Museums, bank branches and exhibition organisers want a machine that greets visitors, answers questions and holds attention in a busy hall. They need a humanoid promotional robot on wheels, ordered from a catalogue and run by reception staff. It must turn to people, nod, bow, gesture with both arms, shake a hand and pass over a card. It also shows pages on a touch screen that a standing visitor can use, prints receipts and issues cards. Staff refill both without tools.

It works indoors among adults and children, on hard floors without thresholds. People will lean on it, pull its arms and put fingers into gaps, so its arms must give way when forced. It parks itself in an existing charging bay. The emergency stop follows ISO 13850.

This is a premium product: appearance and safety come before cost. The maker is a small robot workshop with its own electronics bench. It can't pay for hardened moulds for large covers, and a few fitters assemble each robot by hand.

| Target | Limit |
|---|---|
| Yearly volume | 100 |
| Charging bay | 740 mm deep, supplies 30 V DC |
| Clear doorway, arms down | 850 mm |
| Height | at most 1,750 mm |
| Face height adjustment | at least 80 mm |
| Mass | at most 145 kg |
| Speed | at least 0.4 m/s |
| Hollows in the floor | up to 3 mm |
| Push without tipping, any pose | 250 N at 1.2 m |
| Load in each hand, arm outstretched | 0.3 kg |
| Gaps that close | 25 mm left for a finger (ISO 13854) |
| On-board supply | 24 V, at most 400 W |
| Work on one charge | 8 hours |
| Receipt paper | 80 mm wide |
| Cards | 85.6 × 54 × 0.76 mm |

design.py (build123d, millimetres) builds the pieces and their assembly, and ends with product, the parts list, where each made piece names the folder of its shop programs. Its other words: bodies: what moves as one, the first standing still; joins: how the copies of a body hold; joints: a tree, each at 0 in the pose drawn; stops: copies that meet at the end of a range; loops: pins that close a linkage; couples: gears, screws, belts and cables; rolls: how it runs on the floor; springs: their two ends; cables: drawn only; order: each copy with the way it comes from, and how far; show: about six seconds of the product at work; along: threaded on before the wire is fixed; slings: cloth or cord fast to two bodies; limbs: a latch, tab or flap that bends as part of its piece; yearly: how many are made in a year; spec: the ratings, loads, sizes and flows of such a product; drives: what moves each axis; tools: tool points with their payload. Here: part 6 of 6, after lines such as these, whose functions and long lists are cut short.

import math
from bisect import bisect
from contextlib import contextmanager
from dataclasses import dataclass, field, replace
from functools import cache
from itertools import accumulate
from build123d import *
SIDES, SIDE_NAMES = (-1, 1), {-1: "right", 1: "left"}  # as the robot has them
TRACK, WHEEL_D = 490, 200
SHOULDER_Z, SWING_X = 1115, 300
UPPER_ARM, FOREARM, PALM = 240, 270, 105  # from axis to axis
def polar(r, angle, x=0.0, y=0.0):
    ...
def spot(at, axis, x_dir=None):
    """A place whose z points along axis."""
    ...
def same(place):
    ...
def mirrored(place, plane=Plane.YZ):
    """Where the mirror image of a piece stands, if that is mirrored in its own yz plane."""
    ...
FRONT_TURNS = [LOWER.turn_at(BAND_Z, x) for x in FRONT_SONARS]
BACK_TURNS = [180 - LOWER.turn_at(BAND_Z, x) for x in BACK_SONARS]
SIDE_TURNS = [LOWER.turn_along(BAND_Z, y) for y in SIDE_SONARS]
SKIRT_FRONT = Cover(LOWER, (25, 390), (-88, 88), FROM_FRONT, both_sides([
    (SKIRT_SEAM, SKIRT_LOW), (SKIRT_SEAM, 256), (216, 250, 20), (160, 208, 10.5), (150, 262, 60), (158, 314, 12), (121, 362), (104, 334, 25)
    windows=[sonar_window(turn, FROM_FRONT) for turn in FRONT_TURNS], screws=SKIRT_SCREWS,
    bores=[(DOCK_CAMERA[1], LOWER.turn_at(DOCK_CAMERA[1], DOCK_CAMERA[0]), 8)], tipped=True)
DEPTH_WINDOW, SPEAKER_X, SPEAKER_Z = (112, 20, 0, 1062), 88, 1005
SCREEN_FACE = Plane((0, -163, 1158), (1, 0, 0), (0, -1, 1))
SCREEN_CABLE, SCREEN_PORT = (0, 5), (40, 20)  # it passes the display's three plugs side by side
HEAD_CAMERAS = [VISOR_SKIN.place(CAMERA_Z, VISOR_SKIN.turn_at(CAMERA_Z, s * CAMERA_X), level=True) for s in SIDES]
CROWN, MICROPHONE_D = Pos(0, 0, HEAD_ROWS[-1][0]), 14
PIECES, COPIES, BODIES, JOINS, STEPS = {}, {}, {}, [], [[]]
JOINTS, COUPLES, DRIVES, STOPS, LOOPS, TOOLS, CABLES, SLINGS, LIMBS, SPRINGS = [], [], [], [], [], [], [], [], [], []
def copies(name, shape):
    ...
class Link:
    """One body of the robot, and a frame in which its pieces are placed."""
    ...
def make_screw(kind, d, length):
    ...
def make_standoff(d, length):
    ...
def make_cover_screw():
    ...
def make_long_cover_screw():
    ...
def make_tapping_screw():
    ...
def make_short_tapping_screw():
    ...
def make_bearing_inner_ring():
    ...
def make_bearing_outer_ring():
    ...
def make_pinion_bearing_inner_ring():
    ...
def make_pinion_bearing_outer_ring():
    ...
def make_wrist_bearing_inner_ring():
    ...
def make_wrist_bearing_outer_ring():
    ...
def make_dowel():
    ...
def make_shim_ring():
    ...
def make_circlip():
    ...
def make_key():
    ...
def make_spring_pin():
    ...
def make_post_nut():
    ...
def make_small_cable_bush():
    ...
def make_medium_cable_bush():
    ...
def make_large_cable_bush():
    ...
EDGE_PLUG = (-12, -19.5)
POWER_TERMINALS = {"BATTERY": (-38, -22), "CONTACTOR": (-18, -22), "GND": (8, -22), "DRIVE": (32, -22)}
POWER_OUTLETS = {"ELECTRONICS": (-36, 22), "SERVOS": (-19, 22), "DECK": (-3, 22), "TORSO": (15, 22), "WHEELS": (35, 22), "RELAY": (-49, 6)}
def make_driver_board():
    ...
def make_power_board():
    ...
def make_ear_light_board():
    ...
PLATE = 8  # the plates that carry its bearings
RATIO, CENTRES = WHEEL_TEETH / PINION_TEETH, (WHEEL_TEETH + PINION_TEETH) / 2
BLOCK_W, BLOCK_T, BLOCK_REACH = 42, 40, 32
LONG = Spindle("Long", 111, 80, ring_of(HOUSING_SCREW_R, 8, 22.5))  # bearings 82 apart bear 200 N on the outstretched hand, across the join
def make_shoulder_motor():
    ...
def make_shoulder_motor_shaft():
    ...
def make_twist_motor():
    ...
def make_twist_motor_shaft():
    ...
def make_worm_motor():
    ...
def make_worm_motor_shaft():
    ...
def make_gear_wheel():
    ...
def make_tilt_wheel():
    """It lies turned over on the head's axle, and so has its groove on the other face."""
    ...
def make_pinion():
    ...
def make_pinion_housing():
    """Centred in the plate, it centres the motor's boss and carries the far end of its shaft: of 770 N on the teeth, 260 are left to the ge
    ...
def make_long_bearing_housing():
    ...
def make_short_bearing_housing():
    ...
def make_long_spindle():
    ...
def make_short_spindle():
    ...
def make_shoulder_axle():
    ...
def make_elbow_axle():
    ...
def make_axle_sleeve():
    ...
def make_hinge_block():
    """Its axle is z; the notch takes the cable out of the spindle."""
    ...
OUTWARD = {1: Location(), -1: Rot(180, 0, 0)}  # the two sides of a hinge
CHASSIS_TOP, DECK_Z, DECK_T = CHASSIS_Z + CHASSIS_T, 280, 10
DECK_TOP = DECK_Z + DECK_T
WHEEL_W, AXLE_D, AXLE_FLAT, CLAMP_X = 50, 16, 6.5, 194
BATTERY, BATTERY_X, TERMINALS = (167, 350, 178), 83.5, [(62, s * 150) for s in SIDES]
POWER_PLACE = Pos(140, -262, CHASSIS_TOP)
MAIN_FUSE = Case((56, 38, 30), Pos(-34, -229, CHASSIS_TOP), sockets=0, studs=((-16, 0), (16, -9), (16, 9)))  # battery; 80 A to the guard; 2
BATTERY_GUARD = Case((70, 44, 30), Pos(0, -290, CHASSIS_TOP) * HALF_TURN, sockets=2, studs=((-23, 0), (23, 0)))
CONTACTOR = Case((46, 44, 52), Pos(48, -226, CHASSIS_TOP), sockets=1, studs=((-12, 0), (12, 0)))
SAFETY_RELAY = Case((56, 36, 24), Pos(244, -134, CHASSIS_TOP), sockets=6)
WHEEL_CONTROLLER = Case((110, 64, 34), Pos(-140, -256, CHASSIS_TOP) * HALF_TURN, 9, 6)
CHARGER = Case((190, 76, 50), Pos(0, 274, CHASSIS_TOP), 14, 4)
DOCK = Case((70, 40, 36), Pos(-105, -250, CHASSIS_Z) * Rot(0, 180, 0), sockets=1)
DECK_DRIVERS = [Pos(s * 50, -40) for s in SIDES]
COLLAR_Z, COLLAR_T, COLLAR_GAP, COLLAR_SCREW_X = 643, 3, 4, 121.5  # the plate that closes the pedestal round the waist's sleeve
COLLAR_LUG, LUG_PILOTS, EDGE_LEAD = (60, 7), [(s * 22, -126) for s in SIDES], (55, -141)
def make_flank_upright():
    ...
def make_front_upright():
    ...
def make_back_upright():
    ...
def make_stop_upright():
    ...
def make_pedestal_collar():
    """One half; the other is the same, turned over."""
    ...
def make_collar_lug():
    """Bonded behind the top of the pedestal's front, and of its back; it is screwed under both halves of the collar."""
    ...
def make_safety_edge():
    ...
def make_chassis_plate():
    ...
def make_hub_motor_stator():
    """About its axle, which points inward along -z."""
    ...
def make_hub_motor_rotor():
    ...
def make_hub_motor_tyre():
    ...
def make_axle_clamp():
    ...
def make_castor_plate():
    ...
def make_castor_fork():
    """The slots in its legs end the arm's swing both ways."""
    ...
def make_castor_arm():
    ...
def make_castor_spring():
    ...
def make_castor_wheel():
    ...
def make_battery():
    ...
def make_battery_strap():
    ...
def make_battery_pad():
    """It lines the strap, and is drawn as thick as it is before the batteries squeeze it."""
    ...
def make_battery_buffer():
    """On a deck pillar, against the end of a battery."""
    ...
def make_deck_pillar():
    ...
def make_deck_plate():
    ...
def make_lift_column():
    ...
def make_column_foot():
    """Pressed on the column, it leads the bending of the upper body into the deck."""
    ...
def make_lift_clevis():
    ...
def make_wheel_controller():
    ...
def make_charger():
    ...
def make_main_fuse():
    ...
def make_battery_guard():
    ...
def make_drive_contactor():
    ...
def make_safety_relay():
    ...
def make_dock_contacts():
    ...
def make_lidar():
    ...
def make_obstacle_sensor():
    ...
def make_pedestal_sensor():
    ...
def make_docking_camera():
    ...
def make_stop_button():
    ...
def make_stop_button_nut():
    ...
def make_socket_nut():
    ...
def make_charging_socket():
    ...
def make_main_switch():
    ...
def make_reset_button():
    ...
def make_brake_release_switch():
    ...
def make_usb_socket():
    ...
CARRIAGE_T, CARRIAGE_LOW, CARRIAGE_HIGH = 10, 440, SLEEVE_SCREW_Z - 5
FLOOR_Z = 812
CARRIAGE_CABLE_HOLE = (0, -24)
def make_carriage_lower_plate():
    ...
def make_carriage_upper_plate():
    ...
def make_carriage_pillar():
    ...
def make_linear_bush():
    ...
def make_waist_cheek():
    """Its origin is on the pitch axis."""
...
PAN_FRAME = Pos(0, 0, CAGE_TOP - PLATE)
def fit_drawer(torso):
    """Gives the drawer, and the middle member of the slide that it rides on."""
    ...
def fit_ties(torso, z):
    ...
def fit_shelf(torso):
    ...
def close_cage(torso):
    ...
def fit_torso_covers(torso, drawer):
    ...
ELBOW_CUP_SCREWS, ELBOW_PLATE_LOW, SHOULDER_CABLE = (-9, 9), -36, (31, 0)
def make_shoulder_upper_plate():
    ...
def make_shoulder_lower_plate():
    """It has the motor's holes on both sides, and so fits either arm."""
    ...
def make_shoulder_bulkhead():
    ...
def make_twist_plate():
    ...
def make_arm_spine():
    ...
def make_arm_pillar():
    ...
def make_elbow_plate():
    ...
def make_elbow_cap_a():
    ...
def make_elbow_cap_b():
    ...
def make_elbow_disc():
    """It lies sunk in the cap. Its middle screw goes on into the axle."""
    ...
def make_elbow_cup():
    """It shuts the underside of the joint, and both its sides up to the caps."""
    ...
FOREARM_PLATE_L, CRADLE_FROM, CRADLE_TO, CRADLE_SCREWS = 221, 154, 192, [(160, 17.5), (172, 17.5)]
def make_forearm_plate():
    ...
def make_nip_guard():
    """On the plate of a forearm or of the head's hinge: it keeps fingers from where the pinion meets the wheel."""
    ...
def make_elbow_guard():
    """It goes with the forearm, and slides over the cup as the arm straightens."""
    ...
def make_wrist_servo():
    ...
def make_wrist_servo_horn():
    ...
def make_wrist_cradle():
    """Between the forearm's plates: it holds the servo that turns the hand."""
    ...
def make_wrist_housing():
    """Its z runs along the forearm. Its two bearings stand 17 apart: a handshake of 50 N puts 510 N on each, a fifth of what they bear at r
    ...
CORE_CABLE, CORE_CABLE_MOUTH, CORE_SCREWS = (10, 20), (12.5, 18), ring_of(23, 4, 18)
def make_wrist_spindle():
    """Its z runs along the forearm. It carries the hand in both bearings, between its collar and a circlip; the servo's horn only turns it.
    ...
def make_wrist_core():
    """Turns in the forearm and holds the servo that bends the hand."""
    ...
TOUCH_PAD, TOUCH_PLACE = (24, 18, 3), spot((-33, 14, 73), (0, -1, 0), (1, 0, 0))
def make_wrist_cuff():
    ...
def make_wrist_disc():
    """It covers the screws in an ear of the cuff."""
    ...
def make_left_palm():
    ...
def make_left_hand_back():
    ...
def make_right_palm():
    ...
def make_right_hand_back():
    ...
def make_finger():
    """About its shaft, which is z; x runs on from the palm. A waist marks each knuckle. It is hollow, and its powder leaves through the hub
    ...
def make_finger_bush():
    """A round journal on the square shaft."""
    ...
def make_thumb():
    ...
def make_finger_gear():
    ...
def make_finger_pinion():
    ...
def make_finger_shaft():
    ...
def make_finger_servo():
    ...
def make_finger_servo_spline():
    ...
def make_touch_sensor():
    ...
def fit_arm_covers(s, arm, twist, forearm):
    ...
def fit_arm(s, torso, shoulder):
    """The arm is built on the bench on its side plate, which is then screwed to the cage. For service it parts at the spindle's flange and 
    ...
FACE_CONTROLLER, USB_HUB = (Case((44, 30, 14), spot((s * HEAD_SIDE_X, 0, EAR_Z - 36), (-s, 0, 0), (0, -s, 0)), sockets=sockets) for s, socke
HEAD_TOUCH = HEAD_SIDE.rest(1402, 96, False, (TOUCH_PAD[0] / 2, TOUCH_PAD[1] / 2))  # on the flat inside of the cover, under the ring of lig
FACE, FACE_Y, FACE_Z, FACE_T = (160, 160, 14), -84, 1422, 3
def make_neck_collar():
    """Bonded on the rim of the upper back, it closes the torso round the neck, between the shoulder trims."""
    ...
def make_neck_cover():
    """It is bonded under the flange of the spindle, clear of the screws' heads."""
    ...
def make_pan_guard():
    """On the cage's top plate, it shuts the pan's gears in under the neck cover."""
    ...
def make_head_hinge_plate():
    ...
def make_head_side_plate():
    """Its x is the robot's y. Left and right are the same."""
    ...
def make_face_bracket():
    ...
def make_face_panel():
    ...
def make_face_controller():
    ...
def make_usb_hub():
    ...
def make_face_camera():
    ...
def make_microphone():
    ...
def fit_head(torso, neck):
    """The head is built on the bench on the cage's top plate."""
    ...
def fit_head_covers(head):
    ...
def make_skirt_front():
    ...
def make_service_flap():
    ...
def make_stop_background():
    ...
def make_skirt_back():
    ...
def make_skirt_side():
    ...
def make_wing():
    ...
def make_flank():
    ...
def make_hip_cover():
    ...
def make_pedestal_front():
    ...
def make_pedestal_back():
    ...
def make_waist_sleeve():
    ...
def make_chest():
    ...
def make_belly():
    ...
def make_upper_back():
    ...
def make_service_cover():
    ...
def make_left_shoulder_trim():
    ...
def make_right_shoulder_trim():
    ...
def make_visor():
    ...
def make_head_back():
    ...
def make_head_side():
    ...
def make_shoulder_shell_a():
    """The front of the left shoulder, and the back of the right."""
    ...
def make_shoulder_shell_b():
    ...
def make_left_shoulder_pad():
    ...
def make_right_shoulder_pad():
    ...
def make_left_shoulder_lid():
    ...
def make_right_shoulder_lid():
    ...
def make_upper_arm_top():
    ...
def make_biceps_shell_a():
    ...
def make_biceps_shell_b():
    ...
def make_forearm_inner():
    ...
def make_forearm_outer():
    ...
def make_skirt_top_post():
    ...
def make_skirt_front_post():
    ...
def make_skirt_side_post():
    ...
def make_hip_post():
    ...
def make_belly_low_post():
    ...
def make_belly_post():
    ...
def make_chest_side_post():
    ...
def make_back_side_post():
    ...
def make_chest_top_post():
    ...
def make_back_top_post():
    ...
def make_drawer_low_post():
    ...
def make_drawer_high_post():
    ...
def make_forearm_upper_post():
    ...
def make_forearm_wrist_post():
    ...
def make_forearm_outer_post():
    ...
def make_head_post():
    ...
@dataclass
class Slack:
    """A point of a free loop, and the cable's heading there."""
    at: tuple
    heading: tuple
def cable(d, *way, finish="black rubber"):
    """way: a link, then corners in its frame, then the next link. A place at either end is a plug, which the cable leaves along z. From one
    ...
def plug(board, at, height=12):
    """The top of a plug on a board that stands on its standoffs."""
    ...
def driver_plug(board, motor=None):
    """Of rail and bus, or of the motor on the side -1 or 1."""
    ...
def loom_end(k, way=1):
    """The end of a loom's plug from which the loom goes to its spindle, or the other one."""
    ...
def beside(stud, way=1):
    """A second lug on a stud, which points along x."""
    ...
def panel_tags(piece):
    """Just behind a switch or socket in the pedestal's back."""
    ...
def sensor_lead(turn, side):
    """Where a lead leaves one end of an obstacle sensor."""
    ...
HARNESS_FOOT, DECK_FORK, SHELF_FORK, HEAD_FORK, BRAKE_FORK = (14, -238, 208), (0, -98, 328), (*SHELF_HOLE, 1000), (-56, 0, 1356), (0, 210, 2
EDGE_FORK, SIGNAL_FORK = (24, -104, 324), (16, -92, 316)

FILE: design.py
def wire_supply(base):
    posts = {(i, j): (i * (BATTERY_X + TERMINALS[0][0] - 6), j * TERMINALS[1][1], CHASSIS_TOP + BATTERY[2] - 7) for i in SIDES for j in SIDES}
    terminals, outlets = ({name: plug(POWER_PLACE, at, height) for name, at in plugs.items()} for plugs, height in ((POWER_TERMINALS, 8), (POWER_OUTLETS, 16)))
    red = {"finish": "red rubber"}
    cable(8, base, posts[1, 1], (131, 194, 263), (69, 229, 225), (-68, 228, 227), (-136, 193, 264), posts[-1, 1], **red)
    cable(8, base, posts[-1, -1], (-132, -192, 263), (-64, -224, 206), MAIN_FUSE.stud(0), **red)
    cable(8, base, MAIN_FUSE.stud(1), BATTERY_GUARD.stud(1), **red)
    cable(8, base, BATTERY_GUARD.stud(0), (62, -287, 164), terminals["BATTERY"], **red)
    cable(8, base, terminals["CONTACTOR"], (118, -276, 170), (66, -236, 204), CONTACTOR.stud(0), **red)
    cable(8, base, CONTACTOR.stud(1), (131, -255, 190), terminals["DRIVE"], **red)
    cable(8, base, posts[1, -1], (138, -194, 263), (146, -250, 203), terminals["GND"])
    cable(3, base, BATTERY_GUARD.socket(0), (23, -259, 128), (97, -268, 135), (134, -274, 123), beside(terminals["GND"], -1))
    cable(7, base, CHARGER.socket(3), (75, 206, 180), (187, 193, 193), (187, -186, 194), (61, -206, 188), (14, -211, 158), beside(MAIN_FUSE.stud(2)))  # its minus forks to the power board
    cable(6, base, DOCK.socket(0), (-94, -302, 62), (-66, -308, 63), (-70, -300, 115), (-86, -268, 149), (-187, -192, 197), (-187, 192, 197), (-75, 207, 176), CHARGER.socket(0))
    cable(6, base, panel_tags("Charging socket"), (23, 102, 332), (17, 132, 309), (7, 169, 304), (9, 201, 258), (-9, 208, 201), CHARGER.socket(1))
    cable(3, base, panel_tags("Main switch"), (-25, 97, 459), (-27, 107, 326), (-20, 130, 307), (-8, 168, 301), (-14, 201, 262), (-42, 212, 225), (-184, 193, 212), (-184, -187, 209), (-36, -248, 178), (-14, -257, 127), BATTERY_GUARD.socket(1))
    cable(7, base, outlets["WHEELS"], (148, -205, 147), (62, -213, 170), (-76, -212, 157), (-96, -203, 147), WHEEL_CONTROLLER.socket(0))
    for name in ("ELECTRONICS", "SERVOS", "TORSO"):
        cable(6, base, outlets[name], (86, -249, 175), HARNESS_FOOT)
    cable(6, base, outlets["DECK"], (116, -225, 196), (33, -216, 233), (-3, -198, 258), (-7, -166, 305), (-12, -111, 315), (-37, -59, 328), driver_plug(Pos(0, 0, DECK_TOP) * DECK_DRIVERS[0]))
    cable(3, base, outlets["RELAY"], (106, -217, 126), (199, -187, 120), SAFETY_RELAY.socket(1))


def wire_stop(base):
    cable(5, base, panel_tags("Stop button"), (16, 139, 585), (16, 134, 552), (12, 92, 499), (8, 111, 327), (10, 135, 319), (3, 178, 308), (2, 184, 265), (52, 230, 249), (180, 205, 228), (207, -127, 201), (248, -170, 149), SAFETY_RELAY.socket(3))
    cable(3, base, panel_tags("Reset button"), (16, 102, 463), (12, 102, 440))  # on in the stop button's cable
    cable(4, base, SAFETY_RELAY.socket(0), (195, -181, 109), (104, -207, 113), (85, -225, 117), (71, -260, 117), CONTACTOR.socket(0))
    cable(3, base, SAFETY_RELAY.socket(2), (220, -176, 128), (169, -181, 141), (37, -202, 160), (-114, -204, 154), (-126, -214, 127), WHEEL_CONTROLLER.socket(2))
    cable(4, base, CHARGER.socket(2), (15, 217, 170), BRAKE_FORK)
    cable(4, base, BRAKE_FORK, (-5, 203, 261), (-4, 164, 302), (-14, 132, 310), (-12, 100, 330), (0, 89, 343), (24, 97, 371), (25, 100, 424), panel_tags("Brake release switch"))
    cable(4, base, BRAKE_FORK, (-33, 215, 205), (-186, 196, 185), (-186, -174, 174), (-168, -200, 147), WHEEL_CONTROLLER.socket(4))  # and back from the switch, to the brakes
    for s, board in zip(SIDES, DECK_DRIVERS):
        lead = Pos(s * EDGE_LEAD[0], EDGE_LEAD[1], COLLAR_Z + COLLAR_T) * OUTWARD[-1]
        cable(3, base, lead, (s * 52, -127, 544), (s * 54, -111, 471), (s * 54, -96, 374), (s * 52, -80, 342), (s * 12 + 16, -78, 330), EDGE_FORK)
        cable(3, base, SIGNAL_FORK, (s * 44 - 6, -76, 322), plug(Pos(0, 0, DECK_TOP) * board, EDGE_PLUG, 7))
    for k, fork in enumerate((EDGE_FORK, SIGNAL_FORK)):
        cable(3, base, fork, (14, -150, 312 - 4 * k), (9, -178 - 4 * k, 302), (9, -186 - 4 * k, 268), (40, -212 - 4 * k, 240), (190, -196 - 4 * k, 170), (250 + 8 * k, -182, 124), SAFETY_RELAY.socket(4 + k))

def wire_base(base, carriage, torso):
    boards = [Pos(0, 0, DECK_TOP) * place for place in DECK_DRIVERS]
    hubs = {s: Pos(s * (TRACK / 2 - 29), 0, (WHEEL_D + AXLE_D) / 2) for s in SIDES}
    cable(6, base, WHEEL_CONTROLLER.socket(5), (-186, -188, 132), (-206, -69, 145), (-213, -14, 140), hubs[-1])
    cable(6, base, WHEEL_CONTROLLER.socket(1), (-97, -194, 144), (-53, -212, 148), (43, -201, 173), (175, -185, 154), (204, -70, 148), (212, -15, 143), hubs[1])
    cable(3, base, HARNESS_FOOT, (-98, -225, 170), (-140, -216, 136), WHEEL_CONTROLLER.socket(3))
    cable(4, base, (91, -299, 68), (70, -305, 68), (69, -301, 111), (53, -284, 182), HARNESS_FOOT)  # lidar
    cable(4, base, SKIRT_FRONT.seat(*SKIRT_FRONT.bores[0][:2]) * Pos(0, 0, -16) * OUTWARD[-1], (-28, -282, 194), HARNESS_FOOT)  # docking camera
    ring = sorted(FRONT_TURNS + BACK_TURNS + SIDE_TURNS + [turn + 180 for turn in SIDE_TURNS])
    for a, b in zip(ring, ring[1:]):  # from one obstacle sensor to the next
        cable(3, base, sensor_lead(a, 1), sensor_lead(b, -1))
    cable(3, base, sensor_lead(ring[-1], 1), (-191, -224, 174), (-58, -245, 203), HARNESS_FOOT)
    cable(4, base, (0, -120, 532), (0, -112, 503), (0, -102, 400), DECK_FORK)  # pedestal sensor
    cable(4, base, panel_tags("Usb socket"), (-22, 91, 349), (-26, 68, 336), (-28, 10, 328), (-10, -67, 322), DECK_FORK)
    cable(3, base, DECK_FORK, (29, -60, 327), driver_plug(boards[1]))  # the bus
    cable(6, base, driver_plug(boards[0]), (0, -30, 328), driver_plug(boards[1]))
    cable(5, base, driver_plug(boards[0], 1), (-24, -4, 346), (-14, 8, 356))  # lift actuator
    for s, side in SIDE_NAMES.items():
        cable(5, base, driver_plug(boards[1], s), (s * 50 + 20, -50, 356), (s * 94, -48, 372), (s * 90, -16, 390), carriage, (s * 72, -16, 425), (s * 77, -28, 487), Link(f"{side} push tube"), (s * 72, -39, 510))
    cable(12, base, HARNESS_FOOT, (4, -207, 256), (5, -151, 323), DECK_FORK, Slack((-80, -40, 340), (0.2, 1, 0.4)),
          carriage, Slack((-21, -6, 392), (1, -0.45, 0.75)), Slack((*CARRIAGE_CABLE_HOLE, CARRIAGE_LOW), (0, 0, 1)), (*CARRIAGE_CABLE_HOLE, 700),
          torso, (*HARNESS_HOLE, 845), (*SHELF_HOLE, 892), SHELF_FORK)  # the harness; from the deck's fork to the carriage's plate it lies in a free turn, which follows the lift


def wire_torso(torso):
    boards = [BACK_PLACE * place * Pos(0, 0, BACK_T) for place in BACK_DRIVERS]
    right, left = FUSE_MODULES.values()
    cable(5, torso, SHELF_FORK, (-11, -49, 1018), (-79, 29, 1012), (-92, 44, 996), CONVERTER.socket(0))
    cable(5, torso, SHELF_FORK, (-21, -76, 1014), (-68, -78, 993), SERVO_CONVERTER.socket(0))
    cable(6, torso, SHELF_FORK, (21, -77, 1024), (99, -90, 1040), (128, -99, 1026), left.socket(6))
    cable(3, torso, COMPUTER.socket(4), (0, -56, 990), SHELF_FORK)  # the bus
    cable(3, torso, COMPUTER.socket(6), (28, -60, 992), SHELF_FORK)  # the dispenser's RS-232
    cable(4, torso, COMPUTER.socket(5), TORSO_HUB.socket(6))
    for k in range(2, 6):  # printer, lidar, docking camera and service socket
        cable(3, torso, TORSO_HUB.socket(k), (88 - 12 * k, -82, 986), SHELF_FORK)
    cable(3, torso, right.socket(3), (-110, -68, 1030), (-30, -68, 1018), SHELF_FORK)  # 12 V for the obstacle sensors,
    cable(3, torso, right.socket(3), (-100, -78, 1040), (60, -72, 1030), (98, -86, 986), TORSO_HUB.socket(0))  # the hub
    cable(3, torso, right.socket(3), (-132, -44, 1028), (-141, 58, 1060), (-147, 103, 1110), loom_end(0, -1))  # and the ear lights
    cable(4, torso, SHELF_FORK, (12, -50, 1017), (80, 29, 1008), (90, 40, 996), AMPLIFIER.socket(2))
    cable(5, torso, CONVERTER.socket(1), (-92, 60, 996), (-120, -18, 1005), (-150, -91, 1014), right.socket(0))
    cable(5, torso, SERVO_CONVERTER.socket(2), (-91, -33, 991), (-112, -68, 1000), (-144, -96, 1009), right.socket(0))
    cable(4, torso, right.socket(1), (-120, -85, 1020), (-73, -66, 984), COMPUTER.socket(0))
    cable(3, torso, right.socket(1), (-100, -88, 1047), (54, -60, 1037), (90, -62, 989), ROUTER.socket(2))
    cable(4, torso, COMPUTER.socket(8), (84, -58, 961), ROUTER.socket(1))
    cable(4, torso, COMPUTER.socket(7), (58, -54, 1002), (93, 20, 1001), (93, 38, 986), AMPLIFIER.socket(2))
    for k, s in enumerate(SIDES):
        cable(4, torso, AMPLIFIER.socket(k), (96, 49, 998), (s * 50 + 20, -56, 1028), (s * 63, -89, 1015), spot((s * SPEAKER_X, CAGE_FRONT - FRONT_T + SPEAKER[1], SPEAKER_Z), (0, 1, 0)))
        cable(5, torso, left.socket(k), (113, -25, 1040), (s * 76, 60, 1060), driver_plug(boards[k]))
        cable(4, torso, left.socket(3 + k), (111, -37, 1032), (s * 50, 83, 1044), loom_end(s, -1))
        cable(4, torso, right.socket(5 + k), (-118, -17, 1020), (s * 50, 84, 1036), loom_end(s, -1))
        cable(4, torso, driver_plug(boards[k], -s), (s * 77, 104, 1050), loom_end(s, -1))  # shoulder swing, and the bus
        cable(4, torso, driver_plug(boards[k], s), (s * 97, 75, 1121), (s * 41, 52, 1155), (s * 39, 25, 1157), (s * 45, 2, 1160))  # shoulder rotation
    cable(5, torso, left.socket(2), (125, -22, 1032), (112, 61, 1110), driver_plug(boards[2]))
    cable(4, torso, driver_plug(boards[2], -1), (58, 84, 1103), (12, 53, 1093), Pos(0, CENTRES, CAGE_TOP - PLATE - 90) * OUTWARD[-1])  # pan
    cable(4, torso, driver_plug(boards[2], 1), (98, 99, 1160), (-98, 97, 1161), (-148, 102, 1131), loom_end(0, -1))  # tilt, and the bus
    cable(4, torso, right.socket(4), (-132, -39, 1034), (-145, 58, 1064), (-149, 103, 1112), loom_end(0, -1))
    cable(4, torso, COMPUTER.socket(1), (-48, -54, 1006), (-127, 50, 1062), (-148, 101, 1116), loom_end(0, -1))
    cable(3, torso, SHELF_FORK, (0, -39, 1026), (30, 89, 1043), (35, 108, 1057), (36, 114, 1060))  # fan
    cable(3, torso, SHELF_FORK, (-11, -39, 1033), (-80, 70, 1070), driver_plug(boards[0]))  # the bus, from board to board
    cable(3, torso, driver_plug(boards[0]), (0, 89, 1067), driver_plug(boards[1]))
    cable(3, torso, driver_plug(boards[1]), (108, 105, 1112), driver_plug(boards[2]))
    cable(5, torso, COMPUTER.socket(3), (-18, -66, 1026), (0, -111, 1061), (0, CAGE_FRONT - FRONT_T, DEPTH_WINDOW[3]))
    screen = torso.at(SCREEN_FACE.location * Pos(*SCREEN_CABLE))
    (hdmi, _), (usb, _), (jack, _) = DISPLAY_SOCKETS
    cable(6, torso, COMPUTER.socket(2), (-32, -67, 1038), screen, (-7, 0, -89), (-7, 0, -50), (hdmi, 0, DISPLAY_SEAT))  # with slack to lift the display out
    cable(4, torso, TORSO_HUB.socket(1), (82, -84, 990), (30, -70, 1046), screen, (2, 0, -89), (2, 0, -50), (usb, 0, DISPLAY_SEAT))  # touch
    cable(4, torso, right.socket(2), (-100, -74, 1045), (-23, -64, 1063), screen, (7, 5, -87), (8, 3, -50), (jack, 0, DISPLAY_SEAT))


def wire_drawer(torso, middle, drawer):
    """Over the computer and down behind the shelf. Between the two units each cable lies in a loop, whose bight rolls back half as far as the drawer."""
    high, low, bight, ends = 922, 868, -14, 136
    for size, place in DRAWER_UNITS.values():
        x, y, _ = place.position
        lane = math.copysign(16, x)
        cable(5, torso, SHELF_FORK, (lane, -48, 1012), (lane, ends + 17, 1012), Slack((lane, ends, high), (0, -1, 0)),
              middle, Slack((lane, bight, high), (0, -1, 0)), Slack((lane, bight - (high - low) / 2, (high + low) / 2), (0, 0, -1)), Slack((lane, bight, low), (0, 1, 0)),
              drawer, Slack((lane, ends - 40, low), (0, 1, 0)), (x, ends - 22, low), (x, y + size[1] / 2, low))


def wire_head(torso, neck, head):
    turn = LONG.reach + 5  # in the hinge block's notch
    cable(LOOM_D, torso, loom_end(0), (-64, 80, 1097), (-10, 10, 1070), (0, 0, 1088), neck, (0, 0, -LONG.housing), (0, 0, turn), (-56, 0, turn), head, HEAD_FORK)
    cable(4, head, HEAD_FORK, (-46, 28, 1399), (-15, 31, 1468), (1, 17, 1495), (5, 0, 1484))  # tilt
    cable(4, head, HEAD_FORK, (-62, 0, 1371), FACE_CONTROLLER.socket(1))
    cable(4, head, HEAD_FORK, (-44, 36, 1369), (49, 45, 1376), (76, 24, 1380), USB_HUB.socket(0))
    cable(4, head, USB_HUB.socket(1), (68, 39, 1383), (-59, 44, 1383), (-77, 24, 1382), FACE_CONTROLLER.socket(2))
    cable(1, head, FACE_CONTROLLER.socket(0), (-69, -27, 1394), (-34, -53, 1418), (-28, FACE_Y + FACE[2], FACE_Z))  # the face's ribbon, 20 wide,
    cable(4, head, FACE_CONTROLLER.socket(0), (-68, -24, 1383), (-48, -38, 1401), (-26, -55, 1427), (-22, FACE_Y + FACE[2], FACE_Z + 8))  # and its 5 V
    cable(3, head, USB_HUB.socket(2), (66, 0, 1387), (56, -26, 1449), (12, -8, 1522), CROWN * Pos(0, 0, -14) * OUTWARD[-1])  # microphone
    for k, (s, place) in enumerate(zip(SIDES, HEAD_CAMERAS)):
        flip = same if s > 0 else mirrored
        cable(3, head, USB_HUB.socket(3 + k), (68, -21, 1387), (51, -43, 1453), (s * 14 + 8, -60, 1504), place * Pos(0, 0, -19.5) * OUTWARD[-1])
        cable(3, head, HEAD_FORK, (-52, -23, 1367), (s * 60 - 10, -35, 1373), (s * 94, -20, 1375), (s * 104, -8, 1381), (s * 108, 0, 1397))  # ear lights
        cable(2, head, HEAD_FORK, (-52, 25, 1360), (s * 60 - 10, 42, 1370), (s * 93, 31, 1379), (s * 107, 23, 1388), (s * 111, 18, 1397), flip(HEAD_TOUCH) * Pos(0, 0, -TOUCH_PAD[2]) * OUTWARD[-1])


def wire_arm(s, torso, shoulder, arm, twist, forearm, wrist, hand):
    block, free, turn = Link(shoulder.name, arm.frame), -s, 5 - BLOCK_REACH  # free: the side of the elbow without a wheel
    over = 48  # the height of the loop over the shoulder's upper plate
    cable(LOOM_D, torso, loom_end(s), (s * 56, 71, 1134), (s * 44, 0, SHOULDER_Z), block, (-221, 0, 0), (turn, 0, 0), (turn, 0, over), (0, 0, over))
    cable(LOOM_D, arm, (0, 0, over), (SHOULDER_CABLE[0], 0, over), (SHOULDER_CABLE[0], 0, 0), (145, 0, 0), twist, (170, 11, 0), (167, 36, 25), (162, 26, 54), (150, 18, 56))
    cable(4, arm, (0, 0, over), (12, s * 10, 57), (32, s * 32, 54))  # swing motor
    cable(4, twist, (171, 18, 54), (183, 31, 38), (193, 33, -29), (197, 23, -56), (198, 0, -55), (190, 0, -45))  # twist motor
    bend_motor = [(70, free * 33, -22), (102, free * 32, -28), (124, free * 14, -26), (149, free * 12, -18), (149, -free * 5, -6), (142, -free * 5, 0)]
    wrist_bus = [(44, free * 35, -6), (66, free * 37, 19), (86, free * 31, 27), (108, 0, 30), (146, 0, 28), (147, -free * 15, 2), (146, -free * 12, -20), (155, -free * 8, -24)]
    for k, start, rest in ((1, (129, 18, 54), bend_motor), (-1, (150, 18, 54), wrist_bus)):  # the bow is longest at the full bend, and bellies into the elbow's cup as the arm straightens
        y = free * (38 + 2.5 * k)
        cable(4, twist, start, (160, -16, 56), (164, -36, 36), (168, -22, k * 2), (186, 0, k * 2), (UPPER_ARM - 27, 0, k * 2), Slack((UPPER_ARM - 27, y, k * 2 - 14), (0, 0, -1)),
              forearm, Slack((0, y, -31), (1, 0, 0)), *rest)
    loose = lambda x, angle: Slack((FOREARM_PLATE_L + x, *polar(26, angle)), (0, *polar(1, angle + 90)))  # 320 degrees, which the wrist winds up to R20 and lets out to R36
    cable(3, forearm, (155, free * 8, -24), (146, free * 12, -16), (146, free * 14, 12), (152, 0, 27), (188, 10, 27), loose(2, 82), loose(2.3, 135), loose(2.8, 190),
          wrist, loose(4.2, 310), loose(4.8, 350), loose(5.3, 35), (240, *CORE_CABLE), (251, CORE_CABLE[0], 17))  # on to the servo that bends the hand,
    cable(3, wrist, (257, CORE_CABLE[0], 17), Slack((275, CORE_CABLE[0], 19), (1, 0, 0)), Slack((288, CORE_CABLE[0], -1), (0.4, -0.3, -1)),
          hand, Slack((0, 0, 44), (0, 0, 1)), (s * 5, 0, 61))  # the fingers' servo
    cable(3, hand, (-s * 11.5, 0, 65), (-s * 22, 1, 65), (-s * 30, 5, 68), (-s * 33, 9, 73))  # and the touch sensor


# ---------------------------------------------------------------- the robot, in the order in which it is built
def build_robot():
    base, carriage, cross, torso = (Link(name) for name in ("base", "carriage", "waist cross", "torso"))
    shoulders, neck = {s: Link(f"{side} shoulder", spindle_frame(s)) for s, side in SIDE_NAMES.items()}, Link("neck", PAN_FRAME)
    wheels = fit_base(base)
    fit_lift(base, carriage, cross, torso)
    fit_waist(base, carriage, cross, torso)
    arms = {s: fit_arm(s, torso, shoulders[s]) for s in SIDES}
    fit_ties(torso, FLOOR_Z)
    fit_shelf(torso)
    head = fit_head(torso, neck)
    drawer, middle = fit_drawer(torso)
    close_cage(torso)
    fit_base_covers(base)
    fit_torso_covers(torso, drawer)
    for s in SIDES:
        fit_arm_covers(s, *arms[s][:3])
    fit_head_covers(head)
    wire_supply(base)
    wire_stop(base)
    wire_base(base, carriage, torso)
    wire_torso(torso)
    wire_drawer(torso, middle, drawer)
    wire_head(torso, neck, head)
    for s in SIDES:
        wire_arm(s, torso, shoulders[s], *arms[s])
    return wheels


WHEELS = build_robot()

if __name__ == "__main__":
    assembly = Compound(children=[
        *copies("Chassis plate", make_chassis_plate()),  # Chassis plate
        *copies("Medium cable bush", make_medium_cable_bush()),  # Medium cable bush
        *copies("Deck pillar", make_deck_pillar()),  # Deck pillar
        *copies("Battery buffer", make_battery_buffer()),  # Battery buffer
        *copies("Button screw M8x25", make_screw("Button", 8, 25)),  # Button screw M8x25
        *copies("Hub motor stator", make_hub_motor_stator()),  # Hub motor stator
        *copies("Hub motor rotor", make_hub_motor_rotor()),  # Hub motor rotor
        *copies("Hub motor tyre", make_hub_motor_tyre()),  # Hub motor tyre
        *copies("Axle clamp", make_axle_clamp()),  # Axle clamp
        *copies("Cap screw M8x40", make_screw("Cap", 8, 40)),  # Cap screw M8x40
        *copies("Castor plate", make_castor_plate()),  # Castor plate
        *copies("Castor fork", make_castor_fork()),  # Castor fork
        *copies("Castor arm", make_castor_arm()),  # Castor arm
        *copies("Castor spring", make_castor_spring()),  # Castor spring
        *copies("Castor wheel", make_castor_wheel()),  # Castor wheel
        *copies("Button screw M6x12", make_screw("Button", 6, 12)),  # Button screw M6x12
        *copies("Lidar", make_lidar()),  # Lidar
        *copies("Button screw M3x16", make_screw("Button", 3, 16)),  # Button screw M3x16
        *copies("Wheel controller", make_wheel_controller()),  # Wheel controller
        *copies("Button screw M4x8", make_screw("Button", 4, 8)),  # Button screw M4x8
        *copies("Charger", make_charger()),  # Charger
        *copies("Drive contactor", make_drive_contactor()),  # Drive contactor
        *copies("Safety relay", make_safety_relay()),  # Safety relay
        *copies("Main fuse", make_main_fuse()),  # Main fuse
        *copies("Battery guard", make_battery_guard()),  # Battery guard
        *copies("Dock contacts", make_dock_contacts()),  # Dock contacts
        *copies("Standoff M3x6", make_standoff(3, 6)),  # Standoff M3x6
        *copies("Power board", make_power_board()),  # Power board
        *copies("Button screw M3x5", make_screw("Button", 3, 5)),  # Button screw M3x5
        *copies("Battery", make_battery()),  # Battery
        *copies("Battery strap", make_battery_strap()),  # Battery strap
        *copies("Battery pad", make_battery_pad()),  # Battery pad
        *copies("Skirt side post", make_skirt_side_post()),  # Skirt side post
        *copies("Button screw M4x10", make_screw("Button", 4, 10)),  # Button screw M4x10
        *copies("Deck plate", make_deck_plate()),  # Deck plate
        *copies("Large cable bush", make_large_cable_bush()),  # Large cable bush
        *copies("Skirt top post", make_skirt_top_post()),  # Skirt top post
        *copies("Hip post", make_hip_post()),  # Hip post
        *copies("Skirt front post", make_skirt_front_post()),  # Skirt front post
        *copies("Lift column", make_lift_column()),  # Lift column
        *copies("Column foot", make_column_foot()),  # Column foot
        *copies("Button screw M10x25", make_screw("Button", 10, 25)),  # Button screw M10x25
        *copies("Button screw M5x18", make_screw("Button", 5, 18)),  # Button screw M5x18
        *copies("Flank upright", make_flank_upright()),  # Flank upright
        *copies("Button screw M5x20", make_screw("Button", 5, 20)),  # Button screw M5x20
        *copies("Front upright", make_front_upright()),  # Front upright
        *copies("Back upright", make_back_upright()),  # Back upright
        *copies("Stop upright", make_stop_upright()),  # Stop upright
        *copies("Lift clevis", make_lift_clevis()),  # Lift clevis
        *copies("Button screw M6x20", make_screw("Button", 6, 20)),  # Button screw M6x20
        *copies("Driver board", make_driver_board()),  # Driver board
        *copies("Lift actuator", make_lift_actuator()),  # Lift actuator
        *copies("Lift actuator rod", make_lift_actuator_rod()),  # Lift actuator rod
        *copies("Cap screw M10x45", make_screw("Cap", 10, 45)),  # Cap screw M10x45
        *copies("Carriage lower plate", make_carriage_lower_plate()),  # Carriage lower plate
        *copies("Push rod anchor", make_push_rod_anchor()),  # Push rod anchor
        *copies("Carriage pillar", make_carriage_pillar()),  # Carriage pillar
        *copies("Linear bush", make_linear_bush()),  # Linear bush
        *copies("Cap screw M5x12", make_screw("Cap", 5, 12)),  # Cap screw M5x12
        *copies("Waist cross", make_waist_cross()),  # Waist cross
        *copies("Waist pin", make_waist_pin()),  # Waist pin
        *copies("Shim ring", make_shim_ring()),  # Shim ring
        *copies("Waist cheek", make_waist_cheek()),  # Waist cheek
        *copies("Bearing outer ring", make_bearing_outer_ring()),  # Bearing outer ring
        *copies("Bearing inner ring", make_bearing_inner_ring()),  # Bearing inner ring
        *copies("Wrist bearing outer ring", make_wrist_bearing_outer_ring()),  # Wrist bearing outer ring
        *copies("Wrist bearing inner ring", make_wrist_bearing_inner_ring()),  # Wrist bearing inner ring
        *copies("Waist lug", make_waist_lug()),  # Waist lug
        *copies("Carriage upper plate", make_carriage_upper_plate()),  # Carriage upper plate
        *copies("Cap screw M5x20", make_screw("Cap", 5, 20)),  # Cap screw M5x20
        *copies("Lift pin spacer", make_lift_pin_spacer()),  # Lift pin spacer
        *copies("Cap screw M10x90", make_screw("Cap", 10, 90)),  # Cap screw M10x90
        *copies("Lift pin nut", make_lift_pin_nut()),  # Lift pin nut
        *copies("Waist actuator", make_waist_actuator()),  # Waist actuator
        *copies("Waist actuator rod", make_waist_actuator_rod()),  # Waist actuator rod
        *copies("Waist actuator ball", make_waist_actuator_ball()),  # Waist actuator ball
        *copies("Waist sleeve", make_waist_sleeve()),  # Waist sleeve
        *copies("Countersunk screw M3x10", make_screw("Countersunk", 3, 10)),  # Countersunk screw M3x10
        *copies("Pedestal collar", make_pedestal_collar()),  # Pedestal collar
        *copies("Safety edge", make_safety_edge()),  # Safety edge
        *copies("Button screw M3x10", make_screw("Button", 3, 10)),  # Button screw M3x10
        *copies("Cage floor", make_cage_floor()),  # Cage floor
        *copies("Waist bellows", make_waist_bellows()),  # Waist bellows
        *copies("Button screw M8x22", make_screw("Button", 8, 22)),  # Button screw M8x22
        *copies("Belly low post", make_belly_low_post()),  # Belly low post
        *copies("Button screw M5x16", make_screw("Button", 5, 16)),  # Button screw M5x16
        *copies("Hinge block", make_hinge_block()),  # Hinge block
        *copies("Dowel", make_dowel()),  # Dowel
        *copies("Long spindle", make_long_spindle()),  # Long spindle
        *copies("Cap screw M5x18", make_screw("Cap", 5, 18)),  # Cap screw M5x18
        *copies("Key", make_key()),  # Key
        *copies("Gear wheel", make_gear_wheel()),  # Gear wheel
        *copies("Tilt wheel", make_tilt_wheel()),  # Tilt wheel
        *copies("Cage side plate", make_cage_side_plate()),  # Cage side plate
        *copies("Long bearing housing", make_long_bearing_housing()),  # Long bearing housing
        *copies("Fuse module", make_fuse_module()),  # Fuse module
        *copies("Circlip", make_circlip()),  # Circlip
        *copies("Shoulder motor", make_shoulder_motor()),  # Shoulder motor
        *copies("Shoulder motor shaft", make_shoulder_motor_shaft()),  # Shoulder motor shaft
        *copies("Pinion", make_pinion()),  # Pinion
        *copies("Set screw M4x4", make_screw("Set", 4, 4)),  # Set screw M4x4
        *copies("Pinion housing", make_pinion_housing()),  # Pinion housing
        *copies("Pinion bearing outer ring", make_pinion_bearing_outer_ring()),  # Pinion bearing outer ring
        *copies("Pinion bearing inner ring", make_pinion_bearing_inner_ring()),  # Pinion bearing inner ring
        *copies("Button screw M4x18", make_screw("Button", 4, 18)),  # Button screw M4x18
        *copies("Standoff M4x50", make_standoff(4, 50)),  # Standoff M4x50
        *copies("Shoulder guard", make_shoulder_guard()),  # Shoulder guard
        *copies("Shoulder axle", make_shoulder_axle()),  # Shoulder axle
        *copies("Spring pin", make_spring_pin()),  # Spring pin
        *copies("Axle sleeve", make_axle_sleeve()),  # Axle sleeve
        *copies("Shoulder lower plate", make_shoulder_lower_plate()),  # Shoulder lower plate
        *copies("Shoulder upper plate", make_shoulder_upper_plate()),  # Shoulder upper plate
        *copies("Small cable bush", make_small_cable_bush()),  # Small cable bush
        *copies("Shoulder bulkhead", make_shoulder_bulkhead()),  # Shoulder bulkhead
        *copies("Countersunk screw M4x16", make_screw("Countersunk", 4, 16)),  # Countersunk screw M4x16
        *copies("Short spindle", make_short_spindle()),  # Short spindle
        *copies("Cap screw M5x14", make_screw("Cap", 5, 14)),  # Cap screw M5x14
        *copies("Twist plate", make_twist_plate()),  # Twist plate
        *copies("Short bearing housing", make_short_bearing_housing()),  # Short bearing housing
        *copies("Twist motor", make_twist_motor()),  # Twist motor
        *copies("Twist motor shaft", make_twist_motor_shaft()),  # Twist motor shaft
        *copies("Button screw M3x14", make_screw("Button", 3, 14)),  # Button screw M3x14
        *copies("Arm spine", make_arm_spine()),  # Arm spine
        *copies("Arm pillar", make_arm_pillar()),  # Arm pillar
        *copies("Button screw M4x16", make_screw("Button", 4, 16)),  # Button screw M4x16
        *copies("Elbow plate", make_elbow_plate()),  # Elbow plate
        *copies("Elbow axle", make_elbow_axle()),  # Elbow axle
        *copies("Forearm plate", make_forearm_plate()),  # Forearm plate
        *copies("Worm motor", make_worm_motor()),  # Worm motor
        *copies("Worm motor shaft", make_worm_motor_shaft()),  # Worm motor shaft
        *copies("Button screw M4x14", make_screw("Button", 4, 14)),  # Button screw M4x14
        *copies("Nip guard", make_nip_guard()),  # Nip guard
        *copies("Cap screw M6x8", make_screw("Cap", 6, 8)),  # Cap screw M6x8
        *copies("Wrist cradle", make_wrist_cradle()),  # Wrist cradle
        *copies("Wrist servo", make_wrist_servo()),  # Wrist servo
        *copies("Wrist servo horn", make_wrist_servo_horn()),  # Wrist servo horn
        *copies("Cap screw M2.5x8", make_screw("Cap", 2.5, 8)),  # Cap screw M2.5x8
        *copies("Tapping screw", make_tapping_screw()),  # Tapping screw
        *copies("Wrist core", make_wrist_core()),  # Wrist core
        *copies("Wrist housing", make_wrist_housing()),  # Wrist housing
        *copies("Wrist spindle", make_wrist_spindle()),  # Wrist spindle
        *copies("Long cover screw", make_long_cover_screw()),  # Long cover screw
        *copies("Cap screw M2.5x25", make_screw("Cap", 2.5, 25)),  # Cap screw M2.5x25
        *copies("Cap screw M2.5x12", make_screw("Cap", 2.5, 12)),  # Cap screw M2.5x12
        *copies("Wrist cuff", make_wrist_cuff()),  # Wrist cuff
        *copies("Cap screw M2.5x10", make_screw("Cap", 2.5, 10)),  # Cap screw M2.5x10
        *copies("Wrist disc", make_wrist_disc()),  # Wrist disc
        *copies("Cover screw", make_cover_screw()),  # Cover screw
        *copies("Right hand back", make_right_hand_back()),  # Right hand back
        *copies("Touch sensor", make_touch_sensor()),  # Touch sensor
        *copies("Finger servo", make_finger_servo()),  # Finger servo
        *copies("Finger servo spline", make_finger_servo_spline()),  # Finger servo spline
        *copies("Finger pinion", make_finger_pinion()),  # Finger pinion
        *copies("Button screw M2.5x5", make_screw("Button", 2.5, 5)),  # Button screw M2.5x5
        *copies("Finger gear", make_finger_gear()),  # Finger gear
        *copies("Finger shaft", make_finger_shaft()),  # Finger shaft
        *copies("Finger", make_finger()),  # Finger
        *copies("Finger bush", make_finger_bush()),  # Finger bush
        *copies("Right palm", make_right_palm()),  # Right palm
        *copies("Thumb", make_thumb()),  # Thumb
        *copies("Left hand back", make_left_hand_back()),  # Left hand back
        *copies("Left palm", make_left_palm()),  # Left palm
        *copies("Cage shelf", make_cage_shelf()),  # Cage shelf
        *copies("Computer", make_computer()),  # Computer
        *copies("Amplifier", make_amplifier()),  # Amplifier
        *copies("Converter", make_converter()),  # Converter
        *copies("Router", make_router()),  # Router
        *copies("Servo converter", make_servo_converter()),  # Servo converter
        *copies("Torso usb hub", make_torso_usb_hub()),  # Torso usb hub
        *copies("Neck cover", make_neck_cover()),  # Neck cover
        *copies("Cage top plate", make_cage_top_plate()),  # Cage top plate
        *copies("Pan guard", make_pan_guard()),  # Pan guard
        *copies("Head hinge plate", make_head_hinge_plate()),  # Head hinge plate
        *copies("Standoff M4x60", make_standoff(4, 60)),  # Standoff M4x60
        *copies("Head side plate", make_head_side_plate()),  # Head side plate
        *copies("Face controller", make_face_controller()),  # Face controller
        *copies("Button screw M4x12", make_screw("Button", 4, 12)),  # Button screw M4x12
        *copies("Usb hub", make_usb_hub()),  # Usb hub
        *copies("Face bracket", make_face_bracket()),  # Face bracket
        *copies("Face panel", make_face_panel()),  # Face panel
        *copies("Head post", make_head_post()),  # Head post
        *copies("Standoff M3x30", make_standoff(3, 30)),  # Standoff M3x30
        *copies("Ear light board", make_ear_light_board()),  # Ear light board
        *copies("Drawer tray", make_drawer_tray()),  # Drawer tray
        *copies("Slide rail", make_slide_rail()),  # Slide rail
        *copies("Slide middle", make_slide_middle()),  # Slide middle

        *copies("Slide runner", make_slide_runner()),  # Slide runner
        *copies("Button screw M4x6", make_screw("Button", 4, 6)),  # Button screw M4x6
        *copies("Receipt printer", make_receipt_printer()),  # Receipt printer
        *copies("Card dispenser", make_card_dispenser()),  # Card dispenser
        *copies("Drawer low post", make_drawer_low_post()),  # Drawer low post
        *copies("Post nut", make_post_nut()),  # Post nut
        *copies("Drawer high post", make_drawer_high_post()),  # Drawer high post
        *copies("Drawer latch", make_drawer_latch()),  # Drawer latch
        *copies("Belly post", make_belly_post()),  # Belly post
        *copies("Chest side post", make_chest_side_post()),  # Chest side post
        *copies("Back side post", make_back_side_post()),  # Back side post
        *copies("Chest top post", make_chest_top_post()),  # Chest top post
        *copies("Back top post", make_back_top_post()),  # Back top post
        *copies("Cage front plate", make_cage_front_plate()),  # Cage front plate
        *copies("Speaker", make_speaker()),  # Speaker
        *copies("Right speaker duct", make_right_speaker_duct()),  # Right speaker duct
        *copies("Right duct seal", make_right_duct_seal()),  # Right duct seal
        *copies("Left speaker duct", make_left_speaker_duct()),  # Left speaker duct
        *copies("Left duct seal", make_left_duct_seal()),  # Left duct seal
        *copies("Depth sensor", make_depth_sensor()),  # Depth sensor
        *copies("Cage back plate", make_cage_back_plate()),  # Cage back plate
        *copies("Loom plug", make_loom_plug()),  # Loom plug
        *copies("Fan", make_fan()),  # Fan
        *copies("Button screw M4x30", make_screw("Button", 4, 30)),  # Button screw M4x30
        *copies("Wing", make_wing()),  # Wing
        *copies("Flank", make_flank()),  # Flank
        *copies("Hip cover", make_hip_cover()),  # Hip cover
        *copies("Skirt side", make_skirt_side()),  # Skirt side
        *copies("Obstacle sensor", make_obstacle_sensor()),  # Obstacle sensor
        *copies("Pedestal front", make_pedestal_front()),  # Pedestal front
        *copies("Pedestal sensor", make_pedestal_sensor()),  # Pedestal sensor
        *copies("Collar lug", make_collar_lug()),  # Collar lug
        *copies("Pedestal back", make_pedestal_back()),  # Pedestal back
        *copies("Stop button", make_stop_button()),  # Stop button
        *copies("Stop button nut", make_stop_button_nut()),  # Stop button nut
        *copies("Reset button", make_reset_button()),  # Reset button
        *copies("Socket nut", make_socket_nut()),  # Socket nut
        *copies("Main switch", make_main_switch()),  # Main switch
        *copies("Brake release switch", make_brake_release_switch()),  # Brake release switch
        *copies("Charging socket", make_charging_socket()),  # Charging socket
        *copies("Usb socket", make_usb_socket()),  # Usb socket
        *copies("Short tapping screw", make_short_tapping_screw()),  # Short tapping screw
        *copies("Skirt front", make_skirt_front()),  # Skirt front
        *copies("Docking camera", make_docking_camera()),  # Docking camera
        *copies("Service flap", make_service_flap()),  # Service flap
        *copies("Stop background", make_stop_background()),  # Stop background
        *copies("Skirt back", make_skirt_back()),  # Skirt back
        *copies("Chest", make_chest()),  # Chest
        *copies("Upper back", make_upper_back()),  # Upper back
        *copies("Neck collar", make_neck_collar()),  # Neck collar
        *copies("Belly", make_belly()),  # Belly
        *copies("Receipt bezel", make_receipt_bezel()),  # Receipt bezel
        *copies("Card bezel", make_card_bezel()),  # Card bezel
        *copies("Service cover", make_service_cover()),  # Service cover
        *copies("Left shoulder trim", make_left_shoulder_trim()),  # Left shoulder trim
        *copies("Right shoulder trim", make_right_shoulder_trim()),  # Right shoulder trim
        *copies("Standoff M4x40", make_standoff(4, 40)),  # Standoff M4x40
        *copies("Screen tray", make_screen_tray()),  # Screen tray
        *copies("Magnet", make_magnet()),  # Magnet
        *copies("Display", make_display()),  # Display
        *copies("Shoulder shell b", make_shoulder_shell_b()),  # Shoulder shell b
        *copies("Right shoulder pad", make_right_shoulder_pad()),  # Right shoulder pad
        *copies("Right shoulder lid", make_right_shoulder_lid()),  # Right shoulder lid
        *copies("Elbow cup", make_elbow_cup()),  # Elbow cup
        *copies("Cap screw M3x18", make_screw("Cap", 3, 18)),  # Cap screw M3x18
        *copies("Elbow guard", make_elbow_guard()),  # Elbow guard
        *copies("Button screw M3x12", make_screw("Button", 3, 12)),  # Button screw M3x12
        *copies("Forearm upper post", make_forearm_upper_post()),  # Forearm upper post
        *copies("Forearm wrist post", make_forearm_wrist_post()),  # Forearm wrist post
        *copies("Forearm outer post", make_forearm_outer_post()),  # Forearm outer post
        *copies("Forearm inner", make_forearm_inner()),  # Forearm inner
        *copies("Forearm outer", make_forearm_outer()),  # Forearm outer
        *copies("Upper arm top", make_upper_arm_top()),  # Upper arm top
        *copies("Biceps shell a", make_biceps_shell_a()),  # Biceps shell a
        *copies("Elbow cap a", make_elbow_cap_a()),  # Elbow cap a
        *copies("Countersunk screw M3x20", make_screw("Countersunk", 3, 20)),  # Countersunk screw M3x20
        *copies("Elbow disc", make_elbow_disc()),  # Elbow disc
        *copies("Biceps shell b", make_biceps_shell_b()),  # Biceps shell b
        *copies("Elbow cap b", make_elbow_cap_b()),  # Elbow cap b
        *copies("Shoulder shell a", make_shoulder_shell_a()),  # Shoulder shell a
        *copies("Left shoulder pad", make_left_shoulder_pad()),  # Left shoulder pad
        *copies("Left shoulder lid", make_left_shoulder_lid()),  # Left shoulder lid
        *copies("Head side", make_head_side()),  # Head side
        *copies("Head back", make_head_back()),  # Head back
        *copies("Visor", make_visor()),  # Visor
        *copies("Face camera", make_face_camera()),  # Face camera
        *copies("Microphone", make_microphone()),  # Microphone
    ])

product = {
    "name": "Wheeled humanoid promotional robot",
    "yearly": 100,
    "pieces": PIECES,
    "bodies": BODIES,
    "joins": JOINS,
    "joints": JOINTS,
    "stops": STOPS,
    "loops": LOOPS,
    "couples": COUPLES,
    "slings": SLINGS,
    "limbs": LIMBS,
    "springs": SPRINGS,
    "drives": DRIVES,
    "tools": TOOLS,
    "rolls": {"along": [0, -1, 0], "wheels": WHEELS},
    "cables": CABLES,
    "order": STEPS[0],
    "show": [
        {"move": {"roll": 250, "lift": -50, "head pan": 40, "left shoulder swing": 80, "right shoulder swing": 80, "left shoulder rotation": -75, "right shoulder rotation": -75,
                  "left elbow bend": -40, "right elbow bend": -40}, "seconds": 2},
        {"move": {"lift": 20, "waist pitch": 12, "head pan": 0, "head tilt": 12, "right shoulder rotation": -30, "right wrist rotation": 80, "right wrist bend": -25, "right fingers": -60}, "seconds": 1.5},
        {"move": {"right fingers": 38, "right elbow bend": -20}, "seconds": 0.7},
        {"move": {"waist pitch": 0, "waist roll": 8, "head pan": -35, "head tilt": -8, "left shoulder rotation": 20, "left shoulder swing": 20, "left elbow bend": 15, "left elbow rotation": 40,
                  "left wrist rotation": 45, "left wrist bend": 15, "left fingers": -60, "right elbow rotation": -30}, "seconds": 1.5},
        {"move": {name: 0 for name in ("roll", "lift", "waist roll", "head pan", "head tilt", *(f"{side} {axis}" for side in SIDE_NAMES.values() for axis in (
            "shoulder rotation", "shoulder swing", "elbow rotation", "elbow bend", "wrist rotation", "wrist bend", "fingers")))}, "seconds": 1.5}],
    # 400 W is the most that it takes. A day of talking, gesturing and slow driving averages 150 W, and the 1250 Wh down to the guard's cut-off last 8 hours.
    "spec": {"grams": 130000, "size": [None, 716, 1560], "volts": 24, "watts": 400, "run_hours": 8},
}
